We are a university research group and need a small service robot for our experiments in helping elderly and disabled people at home. It is a wheeled base on four mecanum wheels that carries two arms with claws, and we will build it ourselves.

1. Volume: 5 robots a year.
2. One arm picks things off the floor, at least 250 mm ahead of the base. The other picks from seats and low tables up to 500 mm high, at least 250 mm in from an edge that touches the base's side or rear.
3. Each claw lifts 0.2 kg with its arm at full stretch, opens to at least 80 mm and closes on thin things.
4. The seat arm turns what it holds through at least 120° about the claw's own line.
5. The base passes through a 350 mm gap and is no longer than 480 mm.
6. Mass: at most 18 kg, so that two people can carry it.
7. It travels at 0.3 m/s or more on hard indoor floors, and climbs a 1 in 12 ramp. Rooms are dry.
8. It runs from 12 V, for 2 hours on a charge at an average of 60 W.
9. It must not tip with an arm stretched out.
10. A button on the robot, a radio command or a lost radio link stops every motor. Only a person at the robot can restart it. The arms must not drop when power goes.
11. A forward camera sends video by Wi-Fi.
12. Students must see the electronics at work, and fix new sensors to the base without drilling it.

We have a student workshop with printers, drill press, lathe, mill, saws and a small press brake. Local firms do casting, welding, laser cutting, moulding, gear cutting, plating, extrusion, powder printing and circuit boards, and catalogue parts arrive within days.

# The design

**Floor and seat from one base**

The two reaches pull the shoulders apart in height, so I settle those first. Suppose both arms stand on one deck 340 mm up. With turntable and brackets, the shoulder axes are then 407 mm above the floor. A floor arm of 503 mm from shoulder to fingertips, dead straight, gets √(503² − 407²) = 296 mm out. The shoulder stands 46 mm behind the front face, which leaves 250 mm and no slack. A straight arm would also cut through the deck's front edge, and an arm bent over that edge reaches less. A single deck at 220 mm leaves only 80 mm of height between the rails. The battery takes 75 of that, and the rear turntable's drive, eight motor driver boards and a controller would have to spread out beside it, towards the 480 mm length limit.

So the base is stepped. The short arm stands on a low front deck at 220 mm with its shoulder at 287 mm. The tall arm stands on a high rear deck at 340 mm with its shoulder at 407 mm. The tall rear part takes the battery, the controller and half the driver boards. The frame is 420 x 200 mm.

For the frame I weigh a folded sheet box against slotted profile. The box is stiff enough, but every new sensor would need a hole. I take 20 x 20 mm profile in 6063-T6: 23 bars, sawn, and counterbored or tapped M5 where bolts join them, with bought corner brackets. Slot nuts then take a student's sensor wherever a slot is open. The decks are 3 mm 5052 sheet and nine panels are 3 mm clear acrylic, all laser-cut, because five robots a year don't pay for press tools.

**Wheels that don't hang on their motors**

Loaded, the robot weighs about 16 kg. A 1 in 12 ramp asks 16 x 9.81 / 12 = 13 N. Four 37 mm gearmotors rated at 1 N m give 4 / 0.05 = 80 N on 50 mm radius wheels. At 390°/s they travel 0.34 m/s.

The simple mounting puts the wheel on the motor's 6 mm shaft. With no suspension, an uneven floor can put half the weight, 78 N, on one wheel, and a small gearbox's bearings are a poor place for it. Instead the wheel's spool ends in a 17 mm axle, which runs in two flanged bearings 11.7 mm apart. The wheel's middle overhangs the nearer one by 26.9 mm, so that one carries 78 x 38.6 / 11.7 = 257 N. The rollers' side thrust, 20 N at rated torque and 50 mm below the axle, adds 20 x 50 / 11.7 = 85 N. Together that is 342 N, and a bearing of this size has a static rating of about 0.9 kN, so it carries both. The motor shaft only turns the spool.

Each wheel has two laser-cut plates with nine tabs bent to 45°. They hold nine rubber barrel rollers, moulded on brass sleeves, on steel pins.

**Holding two arms out**

I budget 0.55, 0.40, 0.25 and 0.30 kg for the tall arm's upper arm, forearm, wrist and claw, with centres about 0.125, 0.26, 0.36 and 0.46 m from the shoulder. With 0.2 kg at 0.58 m that makes 0.52 kg m, or 5.1 N m. A 58 x 40 mm worm gearmotor is rated at 5 N m, so it just fails. The 82 x 58 mm one gives 9 N m and peaks at 14. The same sum gives these:

- tall elbow: 2.7 N m, against 5
- tall wrist: 1.1 N m, against 2.5
- short shoulder: 3.3 N m, against 5
- short elbow: 1.8 N m, against 2.5
- short wrist: 0.7 N m, against 2.5

All these gearmotors have self-locking worms, so the arms stay up without brakes.

A turntable could stand on its gearmotor's shaft, but the tall arm would put 5.5 N m of tilt into an 8 mm shaft. A 120 mm ball slewing ring takes that on a track about 95 mm across, as a couple of 58 N. The tall turntable uses the shoulder's large gearbox. Its peak is 14 / 0.607 = 23 N sideways at the claw, where the middle size would give 11.5. It hangs on 25 mm spacers, which puts the top of its motor 3.5 mm below the cross beam.

**Links that don't grow wider**

Each pitch joint is a fork round a gearbox: a driven hub on the near side, and a steel stub in a 6 mm bore bearing on the far side, with a potentiometer on the stub. If one pair of plates ran the whole link, the next fork would have to straddle it, and the arm would gain at least 22 mm of width at every joint. So each link is two outer cheeks spliced by hexagon spacers to two inner plates, which clamp the next gearbox. All are 3 mm 5052, laser-cut.

At the tall shoulder, two 3 mm dowels 20 mm apart carry the peak: 14 / 0.020 = 700 N each. That is 99 MPa of shear in the pin and 86 MPa of bearing pressure on the 2.7 mm of cheek behind the hole's lead-in. Mild steel yields at about 140 MPa in shear and 5052-H32 at about 190 MPa, so both hold. Two dowels in each splice also fix the far cheek, so that its bearing lines up with the stub. Holes made in separate jigs would not reliably match within the pins' 0.02 mm of play. I therefore ream each dowelled pair together and mark it. A spare is then a pair too.

The tall wrist also rolls. Its yoke joins a cheek, an end wall and a bearing seat at right angles, so I have it sintered in PA12 and cut the seat afterwards. The hub's screws clamp steel sleeves, because nylon under a screw head creeps. Two bearings carry the claw, and a pin meets stops at ±95°.

**Claws**

One flat gearmotor of 1 N m turns one finger, and a pair of module 1 brass gears turns the other. The pads' middles are 134 mm from the pivots, so each presses with 1 / (2 x 0.134) = 3.7 N. Holding 0.2 kg needs a friction coefficient of 0.26, which dry rubber should exceed. The fingers are printed in PETG, lying flat so that the layers run along them. The levers are milled.

**Power, stop and leads**

A 120 Wh pack would last the 2 hours only while it is new. Eighteen cells of 9 Wh fit the same 115 x 70 x 75 mm case and give 162 Wh, so I take those. This 12 V pack feeds a 25 A fuse, a main switch and a relay for the motor rail. The stop button, a radio stop or a lost link drops a small relay that holds itself in. That opens the motor relay and grounds the bridges' enable line, so the motors brake. Only the start button pulls it in again. The controls sit in an aluminium plate on the side, inside the line of the wheels.

Leads run along the links' plates, with a tied loop at each joint. Each arm's leads end in one 24-way plug.

**Assembly and service**

The dowelled pairs are reamed first, bare. Then come the frame with its slot nuts loaded, the wheel units from below, the battery and lid, the turntables and decks, the panels with their boards, and the arms from the shoulder outward. The harness is plugged in through the open far side and front, and those panels close last. They are also the way in for service.

**Against the brief**

- Volume: five a year need only small tooling, a roller mould and drilling jigs. Not costed.
- Floor reach: met. With the upper arm at its 100° limit, the fingertips touch the floor about 340 mm ahead.
- Seat reach: met at the sides and rear. With the upper arm upright the elbow is at 561 mm, and the remaining 426 mm reaches 299 mm past the side at 520 mm height, and 319 mm past the rear. Software holds the turntable to ±150°, so this arm can't face dead ahead.
- Payload: met on joint torque by the sums above. Grip on smooth or wet things is to be tested.
- Opening: met, 99 mm at the pads' narrowest point. The pads meet when shut.
- Roll: met, 190°.
- Size: met, 304 mm over the wheels' screw heads and 432 mm long.
- Mass: estimated at 15.8 kg, of which the leads are about 0.6, to be weighed. That leaves 2.2 kg for the changes still to come.
- Speed and ramp: met on motor ratings. Roller grip is to be tested, and so is creep when parked on a ramp, as the wheels have no mechanical brake. If it creeps with the power off, each wheel needs a brake that closes by itself, and there are only 6 mm between opposite motors. Clearance is only 20 mm under the motor mounts.
- Supply: met, 12 V throughout the motor rail.
- Run time: 162 Wh / 60 W = 2.7 h with a new pack. It is replaced once a timed discharge gives less than 120 Wh, which is 2.0 h. To be tested.
- Tipping: met. The tall arm out sideways gives about 0.35 kg m about the wheels' middle line, against 14.3 x 0.124 = 1.8 from the rest.
- Stop and restart: provided, to be tested. The pitch joints hold without power. The roll and claws have no worm, so a grip may relax. Self-locking claw drives must keep a held glass from falling on someone, though they may weigh more.
- Camera and Wi-Fi: met with the short arm lowered. When that arm stands upright, its elbow is straight in front of the lens and hides the middle of the view, so the camera must move aside along its beam.
- Visible electronics: met. The control and power boards show only their solder sides, so twelve lamps there show which driver boards are at work and which supply outlets are live.
- Free fixing: met with roll-in slot nuts. The low rails' outer slots, for instance, are open on both sides.

One weak spot has to go. There is no slip clutch, so a person can feel the full 23 N, and more when the arm is bent. The turntables, shoulders and elbows need slip clutches that still hold the loads above, and covers wherever a squeeze test shows that a gap can hurt. The arms will grow wider, and the turntable sensors must leave the motors' shafts.

Three more points stay open. Only software keeps the arms off each other, so the slip clutches must also limit the force of a clash. All motors at their current limits would draw 28 A through a 25 A fuse, so the controller must cap their sum below that. Without suspension, one wheel can go light on a bad floor. If the robot then loses its course, one pair of wheels needs a rocking mount.

**Not yet safe beside a person**

The model that follows has no slip clutches, no covers and no self-locking claw drives. Their torques, room and mass are still to be worked out. These changes all hold up its release, and so does the ramp test with the power off.

design.py (build123d, millimetres) builds the pieces and their assembly, and ends with product, the parts list, where each made piece names the folder of its shop programs. Its other words: bodies: what moves as one, the first standing still; joins: how the copies of a body hold; joints: a tree, each at 0 in the pose drawn; flexible: thin and springy; stops: copies that meet at the end of a range; couples: gears, screws, belts and cables; rolls: how it runs on the floor; cables: drawn only; order: each copy with the way it comes from, and how far; show: about six seconds of the product at work; along: threaded on before the wire is fixed; yearly: how many are made in a year; spec: the ratings, loads, sizes and flows of such a product; drives: what moves each axis; tools: tool points with their payload; tolerances: datums, sizes and fits that matter, by piece. Part 1 of 4:

FILE: design.py
"""Dual-arm service robot on four mecanum wheels. The low deck is the front, toward -x."""

from collections import defaultdict, namedtuple
from math import acos, asin, cos, degrees, hypot, radians, sin, sqrt, tan

from build123d import *


SHEET = 3  # decks, brackets, link plates and clear panels
CLEAR = {3: 3.4, 4: 4.5, 5: 5.5}  # clearance holes, by thread
CLOSE = {3: 3.1, 4: 4.1}  # drilled holes that locate a plate on its screws
HEADS = {"ISO7380": {3: (5.7, 1.65), 4: (7.6, 2.2), 5: (9.5, 2.75)}, "ISO4762": {3: (5.5, 3), 4: (7, 4), 5: (8.5, 5)}}
DOWEL_D, DOWEL_TIGHT, DOWEL_FREE = 3, 2.98, 3.02  # ISO 2338 pin, and the reamed holes that grip it and slip over it
DOWEL_LOOSE = 3.2  # the hole for a dowel that only clocks a piece about its spigot
PITCH = {3: 0.5, 4: 0.7, 5: 0.8, 16: 1}
CSK_D = 6.8  # countersink for an M3 head
INSERT_D, INSERT_L = 4, 4  # M3 heat-set insert
CLINCH_D, CLINCH_L, CLINCH_BODY = 6.4, 0.9, (8.7, 2)  # M5 self-clinching nut: its shank and hole, and its body
FLAT = {4: 0.5, 6: 0.5, 8: 1}  # depth of a D-shaft's flat, by its diameter
BOND = 0.04  # play of a bearing's seat, for retaining compound
PILOT_PLAY = 0.04  # a spigot in its recess
RIM, RIM_T = 1, 1.1  # height and thickness of the flange of the F686ZZ and F6803ZZ bearings
D_PLAY = 0.04  # a D-bore over its shaft
LEAD_IN = 0.3  # chamfer at the mouth of a bore or seat, and on a shaft's end
BOTTOM = (Align.CENTER, Align.CENTER, Align.MIN)
TOP = (Align.CENTER, Align.CENTER, Align.MAX)
FLIP, UP, DOWN, ALONG = Rot(180, 0, 0), (0, 0, 1), (0, 0, -1), (1, 0, 0)

# Frame: 20 x 20 slotted profile, slot 6, core tapped M5
BAR, SLOT_W, SLOT_LIP, SLOT_ROOM, CORE, CORE_HOLE, WEB = 20, 6.2, 1.8, 11, 7.8, 4.2, 1.1
BAR_R, END_THREAD, BOLT_SEAT_D = 1, 14, 9
LENGTH, WIDTH = 420, 200
UNDER_Z, LOW_Z, HIGH_Z = 100, 220, 340
END_X, SIDE_Y = (LENGTH - BAR) / 2, (WIDTH - BAR) / 2  # centre lines of the corner posts
STEP_X, DIVIDER_X = -65, 114
INNER_Y = 60  # rails under the battery and over the wheel motors
DECK_BEAM_X = (0, 127)
Corner = namedtuple("Corner", "name leg width hole")
CORNER = Corner("Corner bracket", BAR, 17, 12)
GUSSET = Corner("Gusset", 28, BAR, 18)  # under both ends of each top rail

# Decks and panels, as (x0, x1, y0 or z0, y1 or z1), and their screws
DECK_Y = 98
LOW_DECK, HIGH_DECK = (-210, -80, -DECK_Y, DECK_Y), (-10, 137, -DECK_Y, DECK_Y)
LOW_DECK_SCREWS = [(x, s * y) for x, y in ((-154, SIDE_Y), (-125, SIDE_Y), (-END_X, 42)) for s in (-1, 1)]
HIGH_DECK_SCREWS = [(x, s * SIDE_Y) for x in (0, 65, 130) for s in (-1, 1)] + [(DECK_BEAM_X[0], s * y) for y in (12, 58) for s in (-1, 1)]
TIE_SLOT, TIE_SLOT_X, TIE_SLOT_Y = (16, 3.5), (-16, 13), 69
LOW_DECK_SLOTS, HIGH_DECK_SLOTS = [(-184, 81, 45)], [(118, 88, -35), (132, 48, 90)]  # further tie slots on each side: x, y, angle
EDGE_STRIP, EDGE_STRIP_Y = (54, 4, 1), -51  # where the leads pass the low deck's rear edge: length, reach, wall
FLOOR_PLATE, FLOOR_SCREWS = (-105, 110, -80, 80), [(x, s * INNER_Y) for x in (-90, 100) for s in (-1, 1)]
LOW_PANEL, LOW_PANEL_SCREWS = (-209, -56, 121, 199), [(-END_X, 158), (STEP_X, 148), (STEP_X, 189)]
MID_PANEL, MID_PANEL_SCREWS = (-74, 124, 201, 302), [(STEP_X, 265), (DIVIDER_X, 265)]
BAY_PANEL, BAY_PANEL_SCREWS = (126, 190, 102, 338), [(x, z) for x in (146, 181) for z in (UNDER_Z + BAR / 2, HIGH_Z - BAR / 2)]
FAR_PANEL, FAR_PANEL_TAB = (-54, 124, 102, 242), (-74, -44, 201, 242)
FAR_PANEL_SCREWS = [(x, UNDER_Z + BAR / 2) for x in (-30, 90)] + [(x, 228) for x in (STEP_X, DIVIDER_X)]
FRONT_PANEL, FRONT_PANEL_SCREWS = (-99, 99, 102, 218), [(s * SIDE_Y, z) for s in (-1, 1) for z in (145, 190)]
REAR_PANEL, REAR_PANEL_SCREWS = (-99, 99, 102, 338), [(s * SIDE_Y, z) for s in (-1, 1) for z in (150, 290)]
LID, LID_SCREWS = (138, 209, -99, 99), [(x, s * y) for x, y in ((165, SIDE_Y), (END_X, 45)) for s in (-1, 1)]
GROMMET_Y, GROMMET_D, GROMMET_WALL = -22, 25, 2
POST_LEADS_AT, POST_LEADS_D = (180, -68), 12

# The stop and the other controls sit in an aluminium plate on the far side: out of the plane that both arms work in, and inside the line of the wheels
SWITCH_PLATE, SWITCH_PLATE_SCREWS = (-74, 124, 244, 338), [(x, 256) for x in (STEP_X, DIVIDER_X)] + [(x, HIGH_Z - BAR / 2) for x in (-10, 80)]
CONTROLS = {"Stop button": (35, 297), "Start button": (-8, 297), "Main switch": (82, 297), "Fuse holder": (82, 260), "Charge fuse holder": (50, 260)}
PANEL_BUSH, JACK_BUSH, JACK_AT = 16, 8, (12, 260)

# Each arm's leads end in one plug, in a bracket on the far bottom rail
PLUG, PLUG_REACH, PORT_WALL, PORT_BACK, PORT_SCREW = (37, 8, 14), 7, 1.2, 6, 23  # 24 ways at 3 mm pitch
PLUG_BRACKET_AT, PLUG_BRACKET_W, PLUG_BRACKET_SCREW, ARM_SOCKETS = (25, 47, 142), 114, 45, {"short": -28, "tall": 28}

# Boards
BOARD_T, BOARD_HOLE, BOARD_EDGE = 1.6, 3.2, 4
DRIVER, CONTROL, POWER = (54, 70), (134, 57), (110, 70)
LOW_DRIVERS, BAY_DRIVERS = [(-161, 163), (-104, 163)], [(159, 163), (159, 251)]
CONTROL_AT, POWER_AT = (23, 250), (0, 205)
DRIVER_POST, CONTROL_POST = 25, 15
DRIVER_PLUGS = {"supply": (0, -27), "a": (-13, -15), "b": (13, -15), "signal": (0, 28)}  # all but the supply on the back
TERMINAL_SLOT = (22, 6)  # lets a screwdriver through the panel to a driver's supply terminal
CONTROL_DRIVERS = {"front wheels": (9.7, -22), "rear wheels": (-9.7, -22), "short 1": (48.5, -22), "short 2": (29.1, -22), "short 3": (54, -14), "tall 1": (-48.5, -22), "tall 2": (-29.1, -22), "tall 3": (-54, -14)}
CONTROL_POTS = {f"{arm} {joint}": (side * (53 - 10 * k), 22) for arm, side in (("short", 1), ("tall", -1)) for k, joint in enumerate(("turntable", "shoulder", "elbow", "wrist", "claw"))}
CONTROL_ENCODERS = {"near front wheel": (18, 14), "far front wheel": (6, 14), "near rear wheel": (-6, 14), "far rear wheel": (-18, 14), "tall roll": (-58, 14)}
CONTROL_OTHERS = {"supply": (0, 22), "radio": (58, 14), "short light": (20, -14), "tall light": (-20, -14)}
POWER_PLUGS = {"battery": (-36, 22), "start": (14, 29), "stop": (23, 29), "logic": (37, 29)}
POWER_OUTLETS = [(x, -28) for x in (-33, -11, 11, 33)]
# Lamps on the solder sides, which face the clear panels: one for each driver board and one for each outlet, behind its fuse
LAMP, LAMPS = (3.5, 2.8, 1.9), {"Control board": [(x, 0) for x, _ in CONTROL_DRIVERS.values()], "Power board": [(x, 0) for x, _ in POWER_OUTLETS]}

# Battery, camera and radio
BATTERY, BATTERY_AT = (115, 70, 75), (10, -63)
STRAP_W, STRAP_FOOT, STRAP_SCREW, PAD_T, PAD_SQUEEZE = 20, 24, 17, 5, 1.5
LIP_X, LIP_DROP, LIP_PLAY = -21, 15, 0.5  # the strap's two lips, which keep the pack from sliding sideways
CAMERA_Y, PEDESTAL_H, PEDESTAL_SCREW, CAMERA_NECK, CAMERA_TILT = 18, 22, 33, 44, -13
PEDESTAL_W, PEDESTAL_HOLE, STAND_SLOT = 26, (16, 5), (20, 7, 2.5)  # the hole in its near face: height, diameter; the slot in the stand's cone: height, length, width
PEDESTAL_FOOT, PEDESTAL_RECESS = 7, 5
TRAY, TRAY_SCREWS = (-53, -17, -DECK_Y, -4), [(-44, -SIDE_Y), (-26, -SIDE_Y)]
TRAY_LIP = (-62, -50, -78, -28)  # lies on the head beam
RADIO, RADIO_Y, HOOD_T = (32, 28, 9), -20, 1.6

# Wheels
WHEEL_R, WHEEL_W, WHEEL_X = 50, 48, (-150, 155)
ROLLERS, ROLLER_ANGLE = 9, 45
ROLLER_R, ROLLER_END_R, ROLLER_L = 9.5, 6.55, 46
ROLLER_CIRCLE = WHEEL_R - ROLLER_R
SLEEVE_D, SLEEVE_L, PIN_D, PIN_L, PIN_PLAY, PIN_THREAD = 7, 48, 5, 48.6, 0.06, 6
WHEEL_T, TAB_W, LOBE_ROOT = 2, 9, (33.5, 7)
WHEEL_PCD, PILOT_D, DISH_D, DISH_DEPTH = 47.5, 22, 19, 3
SPOOL_D, SPOOL_FLANGE, SPOOL_BORE = 56, 6, 18
DRIVE_D, DRIVE_OFFSET, DRIVE_PCD, DRIVE_L, DRIVE_FACE_Y, DRIVE_SHAFT, DRIVE_BOSS = 37, 7, 31, 72, 75, 22, 12  # 37 mm gearmotor
DRIVE_SCREWS = [(DRIVE_PCD / 2 * cos(radians(a)), DRIVE_OFFSET + DRIVE_PCD / 2 * sin(radians(a))) for a in (0, 60, 120, 180)]
MOUNT_W, MOUNT_R, MOUNT_FOOT, MOUNT_SCREW = 70, 30, 25, 27
# The spool's nose is the wheel's axle; it runs in a housing on the mount, and the motor only turns it
AXLE_D, AXLE_SEAT, AXLE_BEARING_W, AXLE_RING, AXLE_PRESS = 17, 26, 5, 19.9, 0.01  # two F6803 flanged bearings
CLIP_GROOVE, CLIP_T, AXLE_END = (16.2, 1.1), 1, 2.5  # DIN 471 circlip
HOUSING_D, HOUSING_L, HOUSING_FLANGE, HOUSING_PCD, HOUSING_RECESS, KEY_HOLE = 34, 20.5, (56, 6), 47, (29, 6), 6
CENTRING_D, CENTRING_T = 31, 2

# Worm gearmotors: the box reaches nose ahead of the shaft and back toward the motor
Worm = namedtuple("Worm", "nose back width thick can_d can_l shaft screw holes")
SMALL = Worm(15, 31, 32, 26, 24.4, 32, 6, 3, [(x, y) for x in (9, -24) for y in (-9, 9)])  # type 4632
MIDDLE = Worm(20, 38, 40, 34, 31, 55, 8, 4, [(x, y) for x in (13, -27) for y in (-14, 14)])  # type 5840
LARGE = Worm(24, 58, 58, 34, 45, 58, 8, 4, [(15, 16), (15, -21), (-29, 16), (-44, -21)])  # type 5882
SHAFT_L, LONG_SHAFT_L, TAIL_L, CASE_THREAD = 14, 24, 16, 7
COVER_T, END_CAP, SEAM = 3, 4, 0.4

# Pitch joints: gearbox, inner plate, gap, cheek
GAP = 8
Hub = namedtuple("Hub", "bore d pcd boss")
SMALL_HUB, ELBOW_HUB, SHOULDER_HUB = Hub(6, 24, 16, 12), Hub(8, 30, 22, 14), Hub(8, 27, 20, 14)
HUB_FLANGE, HUB_BOSS, SHOULDER_FLANGE, SHOULDER_BOSS = 5, 2.5, 3, 7
LONG_HUB, LONG_BOSS, LONG_GRUB = ELBOW_HUB._replace(boss=16), 26, 7  # the tall turntable's
IDLER_BORE, IDLER_D, IDLER_W = 6, 13, 5  # F686 flanged bearing
STUB_FOOT, STUB_FOOT_T, STUB_NECK, STUB_L = 19, 4, 8, 23
SPIGOT_D, SPIGOT_L, SPIGOT_SEAT, STUB_SCREW = 3.98, 2.5, 4.02, 6.5
# At mid-travel each potentiometer's flat lies along its ears, opposite the 30 degree gap in its track
POT_BORE, POT_SCREW, POT_EAR, POT_H = 6, 12, 2, 7
POT_SCREWS = [(s * POT_SCREW, 0) for s in (-1, 1)]
POT_COLLAR, POT_GRUB_Z, POT_GRUB_L = (7.3, 12), 9.6, 4  # a set screw in the rotor's collar clamps it to the shaft's flat
POT_PLATE_T, POT_PLATE_EDGE = 4, 6  # under a turntable's gearbox

# Links: a pair of cheeks from the near axis, spliced to a pair of plates that hold the next gearmotor
Link = namedtuple("Link", "length cheek_w heel cheek_end splice_x splice_y plate_w nose hub motor")
TALL_UPPER = Link(154, 40, 21, 101, (80, 94), 14, 40, 30, SHOULDER_HUB, MIDDLE)
TALL_FORE = Link(154, 40, 18, 101, (80, 94), 14, 40, 22, ELBOW_HUB, SMALL)
SHORT_UPPER = Link(142, 38, 20, 99, (71, 85), 10, 36, 17, SHOULDER_HUB, SMALL)
SHORT_FORE = Link(142, 34, 18, 74, (53, 67), 10, 32, 16, SMALL_HUB, SMALL)
SPLICE_EDGE = 7
Spacer = namedtuple("Spacer", "d flats stud thread")
LINK_SPACER, MOTOR_SPACER = Spacer(3, 5.5, 5, 6), Spacer(4, 7, 8, 8)  # male and female
LONG_SPACER = GAP + (MIDDLE.thick - SMALL.thick) // 2

# The leads are tied down on both sides of every loop. Tie mounts, along and across their link:
TIES = {"tall upper arm": (116, 0), "tall forearm": (113, 0), "short upper arm": (105, -7), "short forearm": (96, 0), "tall wrist": (40, 0)}  # on the near plates; the tall arm has them on both sides
EDGE_TIES = {"tall forearm": (52, 20), "short forearm": (34, -17)}  # inside the far cheeks
TALL_ROOT_TIE, SHORT_ROOT_TIES, SHORT_BACK_TIE = (52, -11), [(44, -8), (44, 8)], 120  # inside the upper arms' cheeks, and on the short elbow's gearbox
POT_TIE, CLAW_TIE, FOOT_TIE = 24, 11, (7, 30.5)  # beside each joint's potentiometer, on each claw's far wall, and on the tall far bracket's foot
# Each arm's bundle is strapped to a screwed block on its shoulder bracket and to another on the frame, with the turntable's loop between them
BUNDLE_D, CABLE_TIE = 12, (14, 1, 2.5)  # the tie's bore, thickness and width
TIE_BLOCK, BUNDLE_UP = (14, 14, 18), 20
TALL_EAR, SHORT_EAR, EAR_R, SHORT_BLOCK_Z = (52, 24), (-56, -12), 8, 190  # the ears that carry them: the tall one ahead of and below the shoulder's axis, the short one behind and above it
GROMMET_AT = (DECK_BEAM_X[1] + BAR / 2 + BUNDLE_UP, GROMMET_Y)

# Turntables and shoulders
SHORT_X, TALL_X = -143, 84
RING_D, RING_SPLIT, RING_BORE, RING_H, RING_OUTER_R, RING_INNER_R = 120, 95, 70, 9, 54, 42  # slewing ring, its inside
RING_ANGLES = (60, 120, 240, 300)
DISC_D, DISC_T = 118, 6
DISC_SPIGOT, DISC_PLAY = 2, 0.06  # it enters the ring and takes the hub, and so puts both on one axis
# The tall turntable has the shoulder's large gearbox: 14 N m is a 23 N push at the outstretched claw. It hangs from the ring on spacers, so that its motor clears the cross beam
MOTOR_DROP, MOTOR_PLATE, MOTOR_PLATE_T = 25, (-51, 34, -54, 54), 4
SHOULDER_OUT, SHOULDER_UP = 27, 49
FOOT_X, FOOT_Y, FOOT_SCREWS, FOOT_SCREW_Y = (-29, 43), 38, (-22, 36), 31
WINDOW_AT, WINDOW_D = (-31, -3), 28
STRIP, STRIP_AT = (44, 5, 4), (7, 35)

# Wrists
YOKE_W, YOKE_T, YOKE_HEEL, YOKE_WALL, YOKE_END, YOKE_SNOUT, ROLL_OFFSET, YOKE_SCREW = 28, 4, 14, 67, 80, 85, 15, 7
YOKE_SLEEVE_D, YOKE_SLEEVE_FLANGE, YOKE_SLEEVE_BORE, YOKE_SLEEVE_PRESS = 5.5, 7, 3.2, 0.04  # the hub's screws clamp steel sleeves, not the nylon
ROLL_D, ROLL_L, ROLL_SHAFT, ROLL_SHAFT_L, ROLL_SCREW, ROLL_BOSS, ROLL_WEB = 25, 46, 4, 25, 8.5, 7, 2.5  # 25 mm gearmotor
ROLL_BORE, ROLL_SEAT, ROLL_BEARING_W, ROLL_PRESS, ROLL_SPACER = 15, 24, 5, 0.04, 3  # two 6802 bearings
RETAINER_SCREW, RETAINER_T = 16.5, 2
ROLL_NECK, ROLL_HUB_L, ROLL_GRUB = 17, 26, 17.5
ROLL_REACH, STOP_PIN_Z, STOP_PIN_L = 95, 17, 16  # a pin in the hub meets the retainer's screw heads
WRIST_W, WRIST_HEEL, WRIST_END, WRIST_FLANGE = 25, 18, 35, 20

# Claws: x along the claw from its back, y the way the fingers open, z along the motor
BACK_H, BACK_SCREW = 38, (13, 15.5)
CLAW_W, CLAW_H, CLAW_END, CLAW_WALL, CLAW_BLOCK = 52, 24, 50, 3, (24, 15)
BASE_SCREW, MOTOR_SCREW, WINDOWS = 20.5, (18, 18.5), (12.5, 29, 42)
CAN_X, CAN_D, CAN_H, CAN_MOTOR, CAN_CAP = 28, 48, 10, (31, 16), 5
MODULE, TEETH, GEAR_T, BACKLASH, CLAW_SHAFT, CLAW_SHAFT_L, CLAW_PIN_L, CLAW_PLAY = 1, 21, 5, 0.05, 6, 22, 32, 0.06
PIVOT_X, PIVOT_Y = 40, MODULE * TEETH / 2
GEAR_DOWELS = [(-4.3, s * 4.3) for s in (-1, 1)]  # from the pivot, along the lever
CLAW_STEP_X, CLAW_POCKET, CLAW_POT_TURN = 48, (30, 5.5, 4), 70  # the sensor's pocket under the idle pivot: from x, up to y, depth
LEVER_W, TONGUE_T, SOCKET_X, SOCKET_H, SOCKET_WALL, SOCKET_BACK, SOCKET_R = 14, 7, (14, 32), 28, 4, 3, 2.5
FINGER_H, FINGER_T, FINGER_R, FINGER_CENTRE, FINGER_SCREW = 22, 8, 57, (83, -24), (24.5, 5.5)
FINGER_L, TIP_T, TIP_PAD_L = 144, 5, 20  # from the pivot; the two pads lie flat on each other when the claw is shut
LINING_T, LINING_FROM, LINING_TO = 2, -48, 56
CLAW_SHUT, CLAW_OPEN = -5, 18

TALL_POSE, TALL_GRIP = (5, 18, 46), -2
SHORT_POSE, SHORT_GRIP, SHORT_YAW = (-4, -33, -50), CLAW_OPEN, -5


# ---------------------------------------------------------------- shared features
def polar(r, angle):
    return r * cos(radians(angle)), r * sin(radians(angle))


def square(pcd):
    """Four places on a circle, square to the axes."""
    return [polar(pcd / 2, a) for a in (45, 135, 225, 315)]


def corners(size, at=(0, 0)):
    """The four screws of a board."""
    return [(at[0] + i * (size[0] / 2 - BOARD_EDGE), at[1] + j * (size[1] / 2 - BOARD_EDGE)) for i in (-1, 1) for j in (-1, 1)]


def sized(points, d):
    return [(x, y, d) for x, y in points]


def d_section(d, flat_at=0):
    """A round with one flat, which faces flat_at degrees from +x."""
    with BuildSketch() as section:
        Circle(d / 2)
        with Locations(Rot(0, 0, flat_at) * Pos(d - FLAT[round(d)], 0)):
            Rectangle(d, d, mode=Mode.SUBTRACT)
    return section.sketch


def blank(span, holes=(), corner=1.5):
    """A rectangle (x0, x1, y0, y1) with round holes (x, y, d)."""
    x0, x1, y0, y1 = span
    with BuildSketch() as face:
        with Locations(((x0 + x1) / 2, (y0 + y1) / 2)):
            RectangleRounded(x1 - x0, y1 - y0, corner)
        for x, y, d in holes:
            with Locations((x, y)):
                Circle(d / 2, mode=Mode.SUBTRACT)
    return face.sketch


def plate(span, holes=(), thickness=SHEET, corner=1.5, sunk=()):
    """A flat plate on z = 0; sunk: M3 holes countersunk from the top."""
    face = blank(span, holes, corner)
    with BuildPart() as part:
        extrude(face, thickness)
        for x, y in sunk:
            with Locations((x, y, thickness)):
                CounterSinkHole(CLEAR[3] / 2, CSK_D / 2, counter_sink_angle=90)
    return part.part


def angle_piece(web, flange, bend_y, bend_x):
    """Sheet bent once, on a radius of its thickness. The web lies on z = 0 and ends at bend_y; the flange rises in +z, its y measured from the end of the bend."""
    with BuildPart() as part:
        extrude(web, SHEET, dir=(0, 0, 1))
        with BuildSketch(Plane.YZ.offset(bend_x[0])):
            with Locations((bend_y, 2 * SHEET)):
                Circle(2 * SHEET)
                Circle(SHEET, mode=Mode.SUBTRACT)
                Rectangle(2 * SHEET, 2 * SHEET, align=(Align.MIN, Align.MAX), mode=Mode.INTERSECT)
        extrude(amount=bend_x[1] - bend_x[0])
        extrude(Plane((0, bend_y + 2 * SHEET, 2 * SHEET), (1, 0, 0), (0, -1, 0)) * flange, SHEET, dir=(0, -1, 0))
    return part.part


def with_lead_in(piece, mouth, d):
    """Chamfers the mouth of a bore; the mouth's z points out of the metal."""
    flat = FLAT.get(d, LEAD_IN)
    with BuildPart() as part:
        add(piece)
        with Locations(mouth):
            Cone(d / 2 - flat, d / 2 + LEAD_IN, flat + LEAD_IN, align=TOP, mode=Mode.SUBTRACT)
    return part.part


def with_lead_ins(piece, holes, top=None):
    """Chamfers holes (x, y, d) in the face z = 0, or in the face z = top."""
    for x, y, d in holes:
        piece = with_lead_in(piece, Pos(x, y, top) if top else Pos(x, y) * FLIP, d)
    return piece


def countersunk(piece, points):
    """For M3 heads in the face z = 0."""
    with BuildPart() as part:
        add(piece)
        with Locations([Pos(p) * FLIP for p in points]):
            CounterSinkHole(CLEAR[3] / 2, CSK_D / 2, SHEET, 90)
    return part.part


def turned(profile):
    """A piece of revolution about z through (radius, z) points."""
    with BuildPart() as part:
        with BuildSketch(Plane.XZ):
            Polygon(*profile, align=None)
        revolve(axis=Axis.Z)
    return part.part


def bush(d, bore, length):
    with BuildPart() as part:
        Cylinder(d / 2, length, align=BOTTOM)
        Hole(bore / 2)
    return part.part


# ---------------------------------------------------------------- frame
def bar_section():
    half, lip, core = BAR / 2, BAR / 2 - SLOT_LIP, CORE / 2
    side = [(SLOT_W / 2, half), (SLOT_W / 2, lip), (SLOT_ROOM / 2, lip), (SLOT_ROOM / 2, SLOT_ROOM / 2 + WEB), (core - WEB, core)]
    with BuildSketch() as section:
        RectangleRounded(BAR, BAR, BAR_R)
        with PolarLocations(0, 4):
            Polygon(*[(-x, y) for x, y in side], *side[::-1], align=None, mode=Mode.SUBTRACT)
        Circle(CORE_HOLE / 2, mode=Mode.SUBTRACT)
    return section.sketch


# A bar runs along z from 0; its bolts enter from +x, and its tapped ends are 0 (foot) and 1 (head)
Bar = namedtuple("Bar", "length bolts tapped")
RAIL_FROM, STEP_FROM = -END_X + BAR / 2, STEP_X + BAR / 2
BOTTOM_RAIL = Bar(LENGTH - BAR, [x - RAIL_FROM for x in (STEP_X, DIVIDER_X, END_X)], [0])
TOP_RAIL = Bar(LENGTH / 2 - STEP_FROM, [x - STEP_FROM for x in (DIVIDER_X, END_X)], [])
LOW_RAIL = Bar(STEP_X - BAR / 2 - RAIL_FROM, [], [1])
INNER_RAIL = Bar(LENGTH - 2 * BAR, [], [0, 1])
POST = Bar(HIGH_Z - UNDER_Z - 2 * BAR, [], [0, 1])
STEP_POST = Bar(POST.length, [LOW_Z - UNDER_Z - 1.5 * BAR], [0, 1])
FRONT_POST = Bar(LOW_Z - UNDER_Z - BAR, [BAR / 2], [1])
HEAD_BEAM = Bar(WIDTH, [BAR / 2, WIDTH - BAR / 2], [])
CROSS_BEAM = Bar(WIDTH - 2 * BAR, [], [])
SILL = Bar(CROSS_BEAM.length, [CROSS_BEAM.length / 2 + s * INNER_Y for s in (-1, 1)], [])


def bar(size):
    section = bar_section()
    with BuildPart() as part:
        extrude(section, size.length)
        for end in size.tapped:
            with Locations((0, 0, end * size.length)):
                Cylinder(2.5, 2 * END_THREAD, mode=Mode.SUBTRACT)
        for z in size.bolts:
            with Locations(Plane.YZ.offset(BAR / 2) * Pos(0, z)):
                CounterBoreHole(CLEAR[5] / 2, BOLT_SEAT_D / 2, (BAR - CORE) / 2, BAR)
    return part.part


def make_bottom_rail():
    return bar(BOTTOM_RAIL)


def make_top_rail():
    return bar(TOP_RAIL)


def make_low_rail():
    return bar(LOW_RAIL)


def make_inner_rail():
    return bar(INNER_RAIL)


def make_post():
    return bar(POST)


def make_step_post():
    return bar(STEP_POST)


def make_front_post():
    return bar(FRONT_POST)


def make_head_beam():
    return bar(HEAD_BEAM)


def make_cross_beam():
    return bar(CROSS_BEAM)


def make_sill():
    return bar(SILL)


RING_OUTER_HOLES = [polar(RING_OUTER_R, a) for a in RING_ANGLES]
RING_INNER_HOLES = [polar(RING_INNER_R, a) for a in (0, 90, 180, 270)]


def deck(span, screws, slots, table_x, drive_holes):
    """drive_holes: (x, y, d) from the turntable's axis."""
    face = blank(span, sized(screws, CLEAR[5]) + [(table_x + x, y, d) for x, y, d in sized(RING_OUTER_HOLES, CLEAR[4]) + drive_holes])
    with BuildPart() as part:
        extrude(face, SHEET)
        with BuildSketch():
            for x, y, angle in [(table_x + x, TIE_SLOT_Y, 90) for x in TIE_SLOT_X] + slots:
                with Locations([Pos(x, s * y) * Rot(0, 0, s * angle) for s in (-1, 1)]):
                    SlotOverall(*TIE_SLOT)
        extrude(amount=SHEET, mode=Mode.SUBTRACT)
    return part.part


def make_low_deck():
    return deck(LOW_DECK, LOW_DECK_SCREWS, LOW_DECK_SLOTS, SHORT_X, [(-x, y, CLEAR[4]) for x, y in MIDDLE.holes] + [(0, 0, MIDDLE.shaft + 2)])


def make_high_deck():
    return deck(HIGH_DECK, HIGH_DECK_SCREWS, HIGH_DECK_SLOTS, TALL_X, [(0, 0, LONG_HUB.d + 4)])


def make_floor_plate():
    face = blank(FLOOR_PLATE, sized(FLOOR_SCREWS, CLEAR[5]), 4)
    with BuildPart() as part:
        extrude(face, SHEET)
        with BuildSketch():
            with GridLocations(24, 0, 8, 1):
                SlotOverall(80, 12, rotation=90)  # air inlet
        extrude(amount=SHEET, mode=Mode.SUBTRACT)
    return part.part


def panel(span, screws, boards=(), others=()):
    return plate(span, sized(screws, CLEAR[5]) + [(*p, CLEAR[3]) for size, at in boards for p in corners(size, at)] + list(others))


def driver_panel(span, screws, drivers, ways_up):
    """ways_up: -1 for a board that hangs upside down."""
    sheet = panel(span, screws, [(DRIVER, at) for at in drivers])
    with BuildPart() as part:
        add(sheet)
        with BuildSketch():
            with Locations([(x, z + way * DRIVER_PLUGS["supply"][1]) for (x, z), way in zip(drivers, ways_up)]):
                SlotOverall(*TERMINAL_SLOT)
        extrude(amount=SHEET, mode=Mode.SUBTRACT)
    return part.part


def make_low_panel():
    return driver_panel(LOW_PANEL, LOW_PANEL_SCREWS, LOW_DRIVERS, (1, 1))


def make_middle_panel():
    return panel(MID_PANEL, MID_PANEL_SCREWS, [(CONTROL, CONTROL_AT)])


def make_bay_panel():
    return driver_panel(BAY_PANEL, BAY_PANEL_SCREWS, BAY_DRIVERS, (1, -1))


def make_far_panel():
    face, tab = blank(FAR_PANEL), blank(FAR_PANEL_TAB)
    with BuildPart() as part:
        extrude(face, SHEET)
        extrude(tab, SHEET)
        with Locations(FAR_PANEL_SCREWS):
            Hole(CLEAR[5] / 2)
    return part.part


def make_switch_plate():
    return panel(SWITCH_PLATE, SWITCH_PLATE_SCREWS, others=sized(CONTROLS.values(), PANEL_BUSH + 0.3) + [(*JACK_AT, JACK_BUSH + 0.3)])


def make_front_panel():
    return panel(FRONT_PANEL, FRONT_PANEL_SCREWS)


def make_rear_panel():
    return panel(REAR_PANEL, REAR_PANEL_SCREWS, [(POWER, POWER_AT)])


def make_lid():
    return panel(LID, LID_SCREWS, others=[(*GROMMET_AT, GROMMET_D), (*POST_LEADS_AT, POST_LEADS_D)])


def board(size):
    return plate((-size[0] / 2, size[0] / 2, -size[1] / 2, size[1] / 2), sized(corners(size), BOARD_HOLE), BOARD_T, 2)


def make_driver_board():
    return board(DRIVER)


def make_control_board():
    return board(CONTROL)


def make_power_board():
    return board(POWER)


STRAP_SPAN, STRAP_H = BATTERY[0] / 2 + 1, BATTERY[2] + PAD_T - PAD_SQUEEZE  # inside
STRAP_LIPS = [BATTERY_AT[1] + INNER_Y + s * (BATTERY[1] / 2 + LIP_PLAY) for s in (-1, 1)]  # their inner faces


def make_battery_strap():
    with BuildPart() as part:
        with BuildSketch(Plane.XZ) as side:
            out = STRAP_SPAN + SHEET
            Polygon((0, STRAP_H), (STRAP_SPAN, STRAP_H), (STRAP_SPAN, 0), (STRAP_SPAN + STRAP_FOOT, 0), (STRAP_SPAN + STRAP_FOOT, SHEET), (out, SHEET), (out, STRAP_H + SHEET), (0, STRAP_H + SHEET), align=None)
            for x, z, r in ((STRAP_SPAN, STRAP_H, SHEET), (out, SHEET, SHEET), (STRAP_SPAN, 0, 2 * SHEET), (out, STRAP_H + SHEET, 2 * SHEET)):
                fillet(side.vertices().sort_by_distance((x, z, 0))[0], r)
            mirror(about=Plane.YZ)
        extrude(amount=STRAP_W / 2, both=True)
        with BuildSketch(Plane.YZ.offset(LIP_X)) as lips:
            (near, far), low, top = STRAP_LIPS, STRAP_H - LIP_DROP, STRAP_H + SHEET
            Polygon((near, low), (near, STRAP_H), (far, STRAP_H), (far, low), (far + SHEET, low), (far + SHEET, top), (near - SHEET, top), (near - SHEET, low), align=None)
            fillet(lips.vertices().group_by(Axis.Y)[1], SHEET)
            fillet(lips.vertices().group_by(Axis.Y)[-1], 2 * SHEET)
        extrude(amount=STRAP_W / 2, both=True)
        with GridLocations(2 * (STRAP_SPAN + STRAP_SCREW), 0, 2, 1):
            Hole(CLEAR[5] / 2)
    return part.part


def make_battery_pad():
    return plate((-45, 45, -STRAP_W / 2, STRAP_W / 2), thickness=PAD_T)


PLUG_BEND_Y = PLUG_BRACKET_AT[2] - UNDER_Z - BAR - 2 * SHEET
PORT_SCREWS = [(s * PORT_SCREW, 0) for s in (-1, 1)]


def plug_bracket_faces():
    """The web with the arms' two sockets, and the foot."""
    with BuildSketch() as web:
        with Locations((0, PLUG_BEND_Y)):
            Rectangle(PLUG_BRACKET_W, PLUG_BEND_Y + PLUG[1] + SHEET, align=(Align.CENTER, Align.MAX))
        fillet(web.vertices().group_by(Axis.Y)[0], 3)
        with Locations([(x, 0) for x in ARM_SOCKETS.values()]):
            RectangleRounded(PLUG[0] + 0.6, PLUG[1] + 0.6, 0.5, mode=Mode.SUBTRACT)
            with Locations(PORT_SCREWS):
                Circle(1.5, mode=Mode.SUBTRACT)
    screws_y = SIDE_Y - PLUG_BRACKET_AT[1] - 2 * SHEET
    with BuildSketch() as foot:
        Rectangle(PLUG_BRACKET_W, screws_y + BAR / 2 - 1, align=(Align.CENTER, Align.MIN))
        fillet(foot.vertices().group_by(Axis.Y)[-1], 3)
        with Locations([(s * PLUG_BRACKET_SCREW, screws_y) for s in (-1, 1)]):
            Circle(CLEAR[5] / 2, mode=Mode.SUBTRACT)
    return web.sketch, foot.sketch


def make_plug_bracket():
    return angle_piece(*plug_bracket_faces(), PLUG_BEND_Y, (-PLUG_BRACKET_W / 2, PLUG_BRACKET_W / 2))


def make_camera_pedestal():
    with BuildPart() as part:
        with BuildSketch():
            RectangleRounded(BAR, 2 * PEDESTAL_SCREW + 16, 3)
        extrude(amount=PEDESTAL_FOOT)
        with BuildSketch():
            RectangleRounded(BAR, PEDESTAL_W, 4)
        extrude(amount=PEDESTAL_H)
        with Locations([(0, s * PEDESTAL_SCREW, PEDESTAL_FOOT) for s in (-1, 1)]):
            CounterBoreHole(CLEAR[5] / 2, BOLT_SEAT_D / 2 + 0.75, PEDESTAL_FOOT - SHEET, PEDESTAL_FOOT)
        with Locations(FLIP):
            CounterBoreHole(CLEAR[5] / 2, BOLT_SEAT_D / 2 + 0.75, PEDESTAL_RECESS, PEDESTAL_H)
        with Locations(Plane.XZ.offset(PEDESTAL_W / 2) * Pos(0, PEDESTAL_HOLE[0])):
            Hole(PEDESTAL_HOLE[1] / 2, SHEET)
    return part.part


def make_radio_tray():
    face, lip = blank(TRAY, sized(TRAY_SCREWS, CLEAR[5])), blank(TRAY_LIP)
    with BuildPart() as part:
        extrude(face, SHEET)
        extrude(lip, SHEET)
        with Locations(((TRAY[0] + TRAY[1]) / 2, RADIO_Y, SHEET)):
            Box(TRAY[1] - TRAY[0], RADIO[1], RADIO[2] + 0.4 + HOOD_T, align=BOTTOM)
            Box(RADIO[0] + 0.6, RADIO[1], RADIO[2] + 0.4, align=BOTTOM, mode=Mode.SUBTRACT)
    return part.part


# ---------------------------------------------------------------- wheels
TAB_HOLE_Y = PIN_L / 2 * cos(radians(ROLLER_ANGLE))
TAB_RISE = WHEEL_W / 2 - WHEEL_T - PIN_L / 2 * sin(radians(ROLLER_ANGLE))
TAB_SETBACK = WHEEL_T * tan(radians(ROLLER_ANGLE / 2))
TAB_BEND_Y = TAB_HOLE_Y - TAB_RISE / tan(radians(ROLLER_ANGLE)) - TAB_SETBACK  # where the bend begins
TAB_L = TAB_RISE / sin(radians(ROLLER_ANGLE)) - TAB_SETBACK  # from the end of the bend to the hole


def wheel_web():
    """The flat of a wheel plate: nine swept lobes, each ending where its tab is bent."""
    inner, outer = ROLLER_CIRCLE - TAB_W / 2, ROLLER_CIRCLE + TAB_W / 2
    lobe = [(outer - 2.5, -4), (outer, 4), (outer, TAB_BEND_Y), (inner, TAB_BEND_Y), (inner, LOBE_ROOT[1]), LOBE_ROOT]
    with BuildSketch() as web:
        Polygon(*[tuple(Vector(p).rotate(Axis.Z, k * 360 / ROLLERS))[:2] for k in range(ROLLERS) for p in lobe], align=None)
        Circle(PILOT_D / 2 + 0.1, mode=Mode.SUBTRACT)
        with PolarLocations(WHEEL_PCD / 2, 6):
            Circle(CLEAR[4] / 2, mode=Mode.SUBTRACT)
    return web.sketch


def wheel_tab():
    """A tab beyond its bend, y from the end of the bend."""
    with BuildSketch() as tab:
        with Locations((ROLLER_CIRCLE, 0)):
            Rectangle(TAB_W, TAB_L, align=(Align.CENTER, Align.MIN))
        with Locations((ROLLER_CIRCLE, TAB_L)):
            Circle(TAB_W / 2)
            Circle(1.6, mode=Mode.SUBTRACT)
    return tab.sketch


def wheel_plate(hand):
    web, tab = wheel_web(), wheel_tab()
    bend = Axis((0, TAB_BEND_Y, 2 * WHEEL_T), (1, 0, 0))
    with BuildPart() as ear:
        with BuildSketch(Plane.XZ.offset(-TAB_BEND_Y)):
            with Locations((ROLLER_CIRCLE, WHEEL_T / 2)):
                Rectangle(TAB_W, WHEEL_T)
        revolve(axis=bend, revolution_arc=ROLLER_ANGLE)
        extrude((Pos(0, TAB_BEND_Y) * tab).rotate(bend, ROLLER_ANGLE), WHEEL_T)
    with BuildPart() as part:
        extrude(web, WHEEL_T)
        with PolarLocations(0, ROLLERS):
            add(ear.part)
        if hand < 0:
            mirror(about=Plane.XZ, mode=Mode.REPLACE)
    return part.part


def make_right_wheel_plate():
    return wheel_plate(1)


def make_left_wheel_plate():
    return wheel_plate(-1)


WHEEL_BOLTS = [polar(WHEEL_PCD / 2, a) for a in (60, 180, 300)]
HOUSING_SCREWS = [polar(HOUSING_PCD / 2, a) for a in (0, 180, 270)]
HOUSING_Z = WIDTH / 2 + WHEEL_W - DRIVE_FACE_Y - SHEET  # the housing's foot, from the wheel's outer face
AXLE_FROM, CLIP_Z = HOUSING_Z - HOUSING_L - RIM_T, HOUSING_Z - HOUSING_RECESS[1] + RIM_T  # the bearings lie between these
SPOOL_L, AXLE_GRUB = CLIP_Z + AXLE_END, (AXLE_FROM + CLIP_Z) / 2
AXLE_SHOULDER = AXLE_RING - 0.4


def make_spool():
    """z = 0 is the wheel's outer face."""
    r, pilot, a, b = SPOOL_D / 2, PILOT_D / 2, WHEEL_T, WHEEL_W - WHEEL_T
    axle, groove, clip_end = (AXLE_D - BOND) / 2, CLIP_GROOVE[0] / 2, CLIP_Z + CLIP_GROOVE[1]
    face = [(0, DISH_DEPTH), (DISH_D / 2, DISH_DEPTH), (DISH_D / 2, 0), (pilot, 0)]
    flanges = [p for z in (a, b - SPOOL_FLANGE) for p in ((pilot, z), (r, z), (r, z + SPOOL_FLANGE), (pilot, z + SPOOL_FLANGE))]
    nose = [(pilot, WHEEL_W), (AXLE_SHOULDER / 2, WHEEL_W), (AXLE_SHOULDER / 2, AXLE_FROM), (axle, AXLE_FROM), (axle, CLIP_Z)]
    end = [(groove, CLIP_Z), (groove, clip_end), (axle, clip_end), (axle, SPOOL_L - LEAD_IN), (axle - LEAD_IN, SPOOL_L), (0, SPOOL_L)]
    body = turned(face + flanges + nose + end)
    with BuildPart() as part:
        add(body)
        with Locations((0, 0, SPOOL_L)):
            Hole(3.01, SPOOL_BORE)
        with Locations(WHEEL_BOLTS):
            Hole(2)
        with Locations(Plane.YZ * Pos(0, AXLE_GRUB)):
            Cylinder(2.5, pilot, align=BOTTOM, mode=Mode.SUBTRACT)
    return with_lead_in(part.part, Pos(0, 0, SPOOL_L), SMALL.shaft)


# The housing's bores from its foot: diameter, and where it ends
HOUSING_BORES = [(CENTRING_D, CENTRING_T + 0.1), HOUSING_RECESS, (AXLE_SEAT - AXLE_PRESS, HOUSING_L)]


def make_bearing_housing():
    with BuildPart() as part:
        Cylinder(HOUSING_FLANGE[0] / 2, HOUSING_FLANGE[1], align=BOTTOM)
        Cylinder(HOUSING_D / 2, HOUSING_L, align=BOTTOM)
        for d, end in HOUSING_BORES:
            Cylinder(d / 2, end, align=BOTTOM, mode=Mode.SUBTRACT)
        mouths = [e for e in part.edges().filter_by(GeomType.CIRCLE) if e.radius < AXLE_SEAT / 2 or e.radius == CENTRING_D / 2 and e.center().Z < 1]
        chamfer(mouths, LEAD_IN)
        with Locations(HOUSING_SCREWS):
            Hole(2)
        with Locations(Plane.XZ * Pos(0, HOUSING_Z - AXLE_GRUB)):
            Hole(KEY_HOLE / 2)  # for the set screw and its key
    return part.part


def make_centring_ring():
    """It centres the housing on the gearbox's boss."""
    return with_lead_in(bush(CENTRING_D - PILOT_PLAY, DRIVE_BOSS + PILOT_PLAY, CENTRING_T), Pos(0, 0, CENTRING_T), DRIVE_BOSS + PILOT_PLAY)


def make_roller():
    """A barrel whose arc makes the wheel's outline round."""
    with BuildPart() as part:
        with BuildSketch(Plane.XZ):
            with BuildLine():
                ThreePointArc((ROLLER_END_R, -ROLLER_L / 2), (ROLLER_R, 0), (ROLLER_END_R, ROLLER_L / 2))
                Polyline((ROLLER_END_R, ROLLER_L / 2), (SLEEVE_D / 2, ROLLER_L / 2), (SLEEVE_D / 2, -ROLLER_L / 2), (ROLLER_END_R, -ROLLER_L / 2))
            make_face()
        revolve(axis=Axis.Z)
    return part.part


def make_roller_sleeve():
    return bush(SLEEVE_D, PIN_D, SLEEVE_L)


def make_roller_pin():
    with BuildPart() as part:
        Cylinder((PIN_D - PIN_PLAY) / 2, PIN_L, align=BOTTOM)
        chamfer(part.edges().filter_by(GeomType.CIRCLE), LEAD_IN)
        with Locations((0, 0, 0), (0, 0, PIN_L)):
            Hole(1.5, PIN_THREAD)
    return part.part


MOUNT_BEND_Y = UNDER_Z - WHEEL_R - 2 * SHEET


def motor_mount_faces():
    """The web round the wheel's axle, and the foot."""
    with BuildSketch() as web:
        Polygon((-MOUNT_R, 0), (MOUNT_R, 0), (MOUNT_W / 2, MOUNT_BEND_Y - 8), (MOUNT_W / 2, MOUNT_BEND_Y), (-MOUNT_W / 2, MOUNT_BEND_Y), (-MOUNT_W / 2, MOUNT_BEND_Y - 8), align=None)
        Circle(MOUNT_R)
        Circle(DRIVE_BOSS / 2 + 0.2, mode=Mode.SUBTRACT)
        with Locations(HOUSING_SCREWS):
            Circle(CLEAR[4] / 2, mode=Mode.SUBTRACT)
        with Locations(DRIVE_SCREWS):
            Circle(CLEAR[3] / 2, mode=Mode.SUBTRACT)
    with BuildSketch() as foot:
        Rectangle(MOUNT_W, MOUNT_FOOT - SHEET, align=(Align.CENTER, Align.MIN))
        fillet(foot.vertices().group_by(Axis.Y)[-1], 3)
        with Locations([(s * MOUNT_SCREW, DRIVE_FACE_Y - INNER_Y - SHEET) for s in (-1, 1)]):
            Circle(CLEAR[5] / 2, mode=Mode.SUBTRACT)
    return web.sketch, foot.sketch


def make_motor_mount():
    return countersunk(angle_piece(*motor_mount_faces(), MOUNT_BEND_Y, (-MOUNT_W / 2, MOUNT_W / 2)), DRIVE_SCREWS)


# ---------------------------------------------------------------- turntables and shoulders
def make_disc():
    with BuildPart() as part:
        Cylinder(DISC_D / 2, DISC_T, align=BOTTOM)
        Cylinder((RING_BORE - DISC_PLAY) / 2, DISC_SPIGOT, align=TOP)
        Cylinder((ELBOW_HUB.d + DISC_PLAY) / 2, DISC_SPIGOT, align=TOP, mode=Mode.SUBTRACT)
        chamfer(part.faces().sort_by(Axis.Z)[0].edges(), LEAD_IN)
        Hole(ELBOW_HUB.bore / 2 + 0.1)
        with Locations(square(ELBOW_HUB.pcd)):
            Hole(CLEAR[3] / 2)
        with Locations(hub_dowels(ELBOW_HUB)):
            Hole(DOWEL_FREE / 2)
        with PolarLocations(RING_INNER_R, 4):
            Hole(CLEAR[4] / 2)
        with Locations([(x, s * FOOT_SCREW_Y) for x in FOOT_SCREWS for s in (-1, 1)]):
            Hole(2)
    return with_lead_ins(part.part, sized(hub_dowels(ELBOW_HUB), DOWEL_FREE))


def make_motor_plate():
    return plate(MOTOR_PLATE, sized(RING_OUTER_HOLES + LARGE.holes, CLEAR[4]) + [(0, 0, LARGE.shaft + 2)], MOTOR_PLATE_T, 7)


def sensor_plate_screws(motor):
    """The gearbox's holes, seen from its back; the large one's farthest is left out."""
    return [(x, -y) for x, y in motor.holes if x > -MIDDLE.back]


def sensor_plate(motor):
    xs, ys = zip(*sensor_plate_screws(motor))
    span = (min(xs) - POT_PLATE_EDGE, max(xs) + POT_PLATE_EDGE, min(ys) - POT_PLATE_EDGE, max(ys) + POT_PLATE_EDGE)
    return plate(span, sized(sensor_plate_screws(motor), CLEAR[4]) + [(0, 0, motor.shaft + 2)] + sized(POT_SCREWS, 3), POT_PLATE_T, 3)


def make_short_sensor_plate():
    return sensor_plate(MIDDLE)


def make_tall_sensor_plate():
    return sensor_plate(LARGE)


SHOULDER_BEND_Y = SHOULDER_UP - 2 * SHEET

# A stub sits on its spigot, and a dowel on the side of its flat clocks it. At a shoulder the flat faces up
STUB_SCREWS = [(0, s * STUB_SCREW) for s in (-1, 1)]
STUB_SEATS = [(0, 0, SPIGOT_SEAT), (STUB_SCREW, 0, DOWEL_LOOSE)]
SHOULDER_STUB_SCREWS = [(y, -x) for x, y in STUB_SCREWS]
SHOULDER_STUB_SEATS = [(y, -x, d) for x, y, d in STUB_SEATS]


def shoulder_screws(motor):
    """The middle gearbox is held by three of its four holes."""
    return [p for p in motor.holes if motor is LARGE or p != (-27, 14)]


def shoulder_faces(motor, side, driven):
    """Web and foot of a shoulder bracket. In the web, y points down from the shoulder axis, and side * x away from the motor."""
    x0, x1 = (x - SHOULDER_OUT for x in FOOT_X)
    has_ear, (ear_x, ear_y) = (not driven, TALL_EAR) if motor is LARGE else (driven, SHORT_EAR)
    if motor is LARGE:
        front = [(motor.nose - 2, ear_y - EAR_R), (ear_x + EAR_R, ear_y - EAR_R), (ear_x + EAR_R, 33)] if has_ear else [(motor.nose - 2, 27)]
        outline = [(x0, -24), (motor.nose - 2, -24), *front, (x1, 33), (x1, SHOULDER_BEND_Y), (x0, SHOULDER_BEND_Y)]
    else:
        rear = [(ear_x - EAR_R, 22), (ear_x - EAR_R, ear_y - EAR_R), (ear_x + EAR_R, ear_y - EAR_R), (ear_x + EAR_R, 7)] if has_ear else [(-34, 7)]
        outline = [(x0, 30), *rear, (-18, 7), (-18, -20), (motor.nose, -20), (motor.nose, 27), (x1, 33), (x1, SHOULDER_BEND_Y), (x0, SHOULDER_BEND_Y)]
    holes = [(x, -y, CLEAR[4] if driven else CLOSE[4]) for x, y in shoulder_screws(motor)] + [(ear_x, ear_y, CLINCH_D)] * has_ear
    holes += [(0, 0, motor.shaft + 2)] if driven else SHOULDER_STUB_SEATS + sized(SHOULDER_STUB_SCREWS, CLEAR[3])
    holes += [(WINDOW_AT[0], -WINDOW_AT[1], WINDOW_D)] * (motor is LARGE)
    with BuildSketch() as web:
        Polygon(*[(side * x, y) for x, y in outline][::side], align=None)
        for x, y, d in holes:
            with Locations((side * x, y)):
                Circle(d / 2, mode=Mode.SUBTRACT)
    root = motor.thick / 2 + 2 * SHEET
    with BuildSketch() as foot:
        with Locations((side * (x0 + x1) / 2, 0)):
            Rectangle(x1 - x0, FOOT_Y - root, align=(Align.CENTER, Align.MIN))
        fillet(foot.vertices().group_by(Axis.Y)[-1], 2)
        with Locations([(side * (x - SHOULDER_OUT), FOOT_SCREW_Y - root) for x in FOOT_SCREWS]):
            Circle(CLEAR[4] / 2, mode=Mode.SUBTRACT)
    return web.sketch, foot.sketch


def shoulder_bracket(motor, side, driven):
    bent = angle_piece(*shoulder_faces(motor, side, driven), SHOULDER_BEND_Y, sorted(side * (x - SHOULDER_OUT) for x in FOOT_X))
    return bent if driven else with_lead_ins(countersunk(bent, SHOULDER_STUB_SCREWS), SHOULDER_STUB_SEATS, SHEET)


def make_tall_bracket():
    return shoulder_bracket(LARGE, -1, True)


def make_tall_far_bracket():
    return shoulder_bracket(LARGE, 1, False)


def make_short_bracket():
    return shoulder_bracket(MIDDLE, 1, True)


def make_short_far_bracket():
    return shoulder_bracket(MIDDLE, -1, False)


# ---------------------------------------------------------------- links and their joints
def hub_dowels(hub):
    """A hub on an 8 mm shaft passes its torque through two dowels, which lie between its screws."""
    return [(0, s * hub.pcd / 2) for s in (-1, 1)] if hub.bore > SMALL_HUB.bore else []


def flange_hub(hub, flange_z, boss_z, screw_d, grub_z):
    """A hub with a D-bore, four screw holes, its dowel holes and a set screw over the flat."""
    bore = d_section(hub.bore + D_PLAY)
    with BuildPart() as part:
        for d, (z0, z1) in ((hub.d, flange_z), (hub.boss, boss_z)):
            with Locations((0, 0, z0)):
                Cylinder(d / 2, z1 - z0, align=BOTTOM)
        chamfer([e for k in (0, -1) for e in part.edges().filter_by(GeomType.CIRCLE).group_by(Axis.Z)[k]], LEAD_IN)
        extrude(bore, max(*flange_z, *boss_z), mode=Mode.SUBTRACT)
        with Locations(square(hub.pcd)):
            Hole(screw_d / 2)
        with Locations(Plane.YZ * Pos(0, grub_z)):
            Cylinder(1.5, hub.d / 2, align=BOTTOM, mode=Mode.SUBTRACT)
        for p in hub_dowels(hub):
            with Locations(p):
                Hole(DOWEL_TIGHT / 2)
    face_z = flange_z[1] if flange_z[0] else None  # the flange's face, away from the boss
    return with_lead_ins(with_lead_in(part.part, FLIP, hub.bore), sized(hub_dowels(hub), DOWEL_TIGHT), face_z)


def make_small_hub():
    return flange_hub(SMALL_HUB, (HUB_BOSS, HUB_BOSS + HUB_FLANGE), (0, HUB_BOSS), 3, HUB_BOSS + HUB_FLANGE / 2)


def make_elbow_hub():
    return flange_hub(ELBOW_HUB, (HUB_BOSS, HUB_BOSS + HUB_FLANGE), (0, HUB_BOSS), 3, HUB_BOSS + HUB_FLANGE / 2)


def make_long_hub():
    return flange_hub(LONG_HUB, (LONG_BOSS, LONG_BOSS + HUB_FLANGE), (0, LONG_BOSS), 3, LONG_GRUB)


def make_shoulder_hub():
    return flange_hub(SHOULDER_HUB, (0, SHOULDER_FLANGE), (SHOULDER_FLANGE, SHOULDER_FLANGE + SHOULDER_BOSS), CLEAR[3], SHOULDER_FLANGE + SHOULDER_BOSS / 2)


STUB_SEAT = GAP + SHEET + RIM_T - IDLER_W  # the bearing's flange lies outside the cheek
STUB_STEPS = [(STUB_FOOT, STUB_FOOT_T), (STUB_NECK, STUB_SEAT), (IDLER_BORE - BOND, STUB_L)]  # diameter, and where it ends
STUB_FLAT_Z = STUB_SEAT + IDLER_W + 0.5


def make_stub():
    with BuildPart() as part:
        for d, end in STUB_STEPS:
            Cylinder(d / 2, end, align=BOTTOM)
            if d <= IDLER_BORE:
                chamfer(part.edges().filter_by(GeomType.CIRCLE).sort_by(Axis.Z)[-1], LEAD_IN)
        Cylinder(SPIGOT_D / 2, SPIGOT_L, align=TOP)
        chamfer(part.edges().filter_by(GeomType.CIRCLE).sort_by(Axis.Z)[0], LEAD_IN)
        with Locations(STUB_SCREWS):
            Hole(1.5)
        with Locations((STUB_SCREW, 0)):
            Hole(DOWEL_TIGHT / 2)
        with Locations((POT_BORE - FLAT[POT_BORE], 0, STUB_L)):
            Box(POT_BORE, POT_BORE, STUB_L - STUB_FLAT_Z, align=TOP, mode=Mode.SUBTRACT)
    return with_lead_ins(part.part, [(STUB_SCREW, 0, DOWEL_TIGHT)])


def splice(link):
    return [(x, s * link.splice_y) for x in link.splice_x for s in (-1, 1)]


def splice_dowels(link):
    """They locate the far cheek, which carries the joint's sensor, on the far plate."""
    return [(sum(link.splice_x) / 2, s * link.splice_y) for s in (-1, 1)]


def hub_holes(hub):
    """A pilot for the shaft, and four screws: tapped where the hub sits outside."""
    return [(0, 0, hub.bore + 0.2)] + sized(square(hub.pcd), 3 if hub is SHOULDER_HUB else CLEAR[3])


IDLER_SEAT = IDLER_D + BOND
IDLER_HOLES = [(0, 0, IDLER_SEAT)] + sized(POT_SCREWS, 3)


def cheek(link, driven):
    span, screws = (-link.heel, link.cheek_end, -link.cheek_w / 2, link.cheek_w / 2), sized(splice(link), CLEAR[3])
    dowels = sized(hub_dowels(link.hub) if driven else splice_dowels(link), DOWEL_FREE)
    if driven:
        return with_lead_ins(plate(span, hub_holes(link.hub) + screws + dowels), dowels, SHEET if link.hub is SHOULDER_HUB else None)
    return with_lead_ins(with_lead_in(plate(span, IDLER_HOLES + screws + dowels), FLIP, IDLER_SEAT), dowels, SHEET)


def far_plate_screws(link):
    return [(link.length + x, y) for x, y in STUB_SCREWS]


def link_plate(link, driven):
    span = (link.splice_x[0] - SPLICE_EDGE, link.length + link.nose, -link.plate_w / 2, link.plate_w / 2)
    holes = sized(splice(link), 3) + [(link.length + x, y, (CLEAR if driven else CLOSE)[link.motor.screw]) for x, y in link.motor.holes]
    if driven:
        return plate(span, holes + [(link.length, 0, link.motor.shaft + 2)])
    seats = [(link.length + x, y, d) for x, y, d in STUB_SEATS] + sized(splice_dowels(link), DOWEL_TIGHT)
    return with_lead_ins(plate(span, holes + seats, sunk=far_plate_screws(link)), seats)


def make_tall_upper_cheek():
    return cheek(TALL_UPPER, True)


def make_tall_upper_far_cheek():
    return cheek(TALL_UPPER, False)


def make_tall_upper_plate():
    return link_plate(TALL_UPPER, True)


def make_tall_upper_far_plate():
    return link_plate(TALL_UPPER, False)


def make_tall_fore_cheek():
    return cheek(TALL_FORE, True)


def make_tall_fore_far_cheek():
    return cheek(TALL_FORE, False)


def make_tall_fore_plate():
    return link_plate(TALL_FORE, True)


def make_tall_fore_far_plate():
    return link_plate(TALL_FORE, False)


def make_short_upper_cheek():
    return cheek(SHORT_UPPER, True)


def make_short_upper_far_cheek():
    return cheek(SHORT_UPPER, False)


def make_short_upper_plate():
    return link_plate(SHORT_UPPER, True)


def make_short_upper_far_plate():
    return link_plate(SHORT_UPPER, False)


def make_short_fore_cheek():
    return cheek(SHORT_FORE, True)


def make_short_fore_far_cheek():
    return cheek(SHORT_FORE, False)


def make_short_fore_plate():
    return link_plate(SHORT_FORE, True)


def make_short_fore_far_plate():
    return link_plate(SHORT_FORE, False)


# ---------------------------------------------------------------- wrists
WRIST_IN = SMALL.thick / 2 + SHEET + GAP  # the inner faces of a wrist's cheeks
YOKE_SCREWS = [((YOKE_WALL + YOKE_END) / 2, s * YOKE_SCREW) for s in (-1, 1)]
STOP_ANGLE = ROLL_REACH + degrees(asin((HEADS["ISO4762"][3][0] + DOWEL_D) / 2 / RETAINER_SCREW))  # from the pin at mid-travel to each screw
RETAINER_SCREWS = [polar(RETAINER_SCREW, s * STOP_ANGLE - 90) for s in (-1, 1)]
ROLL_STACK = 2 * ROLL_BEARING_W + ROLL_SPACER
ROLL_PILOT = ROLL_BOSS + 0.02  # reamed in line with the bearings' seat
BEARING_SPACER = (ROLL_SEAT - 0.2, ROLL_SEAT - 2.5)  # outside and bore


def retainer_outline():
    with BuildSketch() as outline:
        Circle(ROLL_SEAT / 2 + 2.5)
        for p in RETAINER_SCREWS:
            SlotCenterPoint((p[0] / 2, p[1] / 2), p, 9)
    return outline.sketch
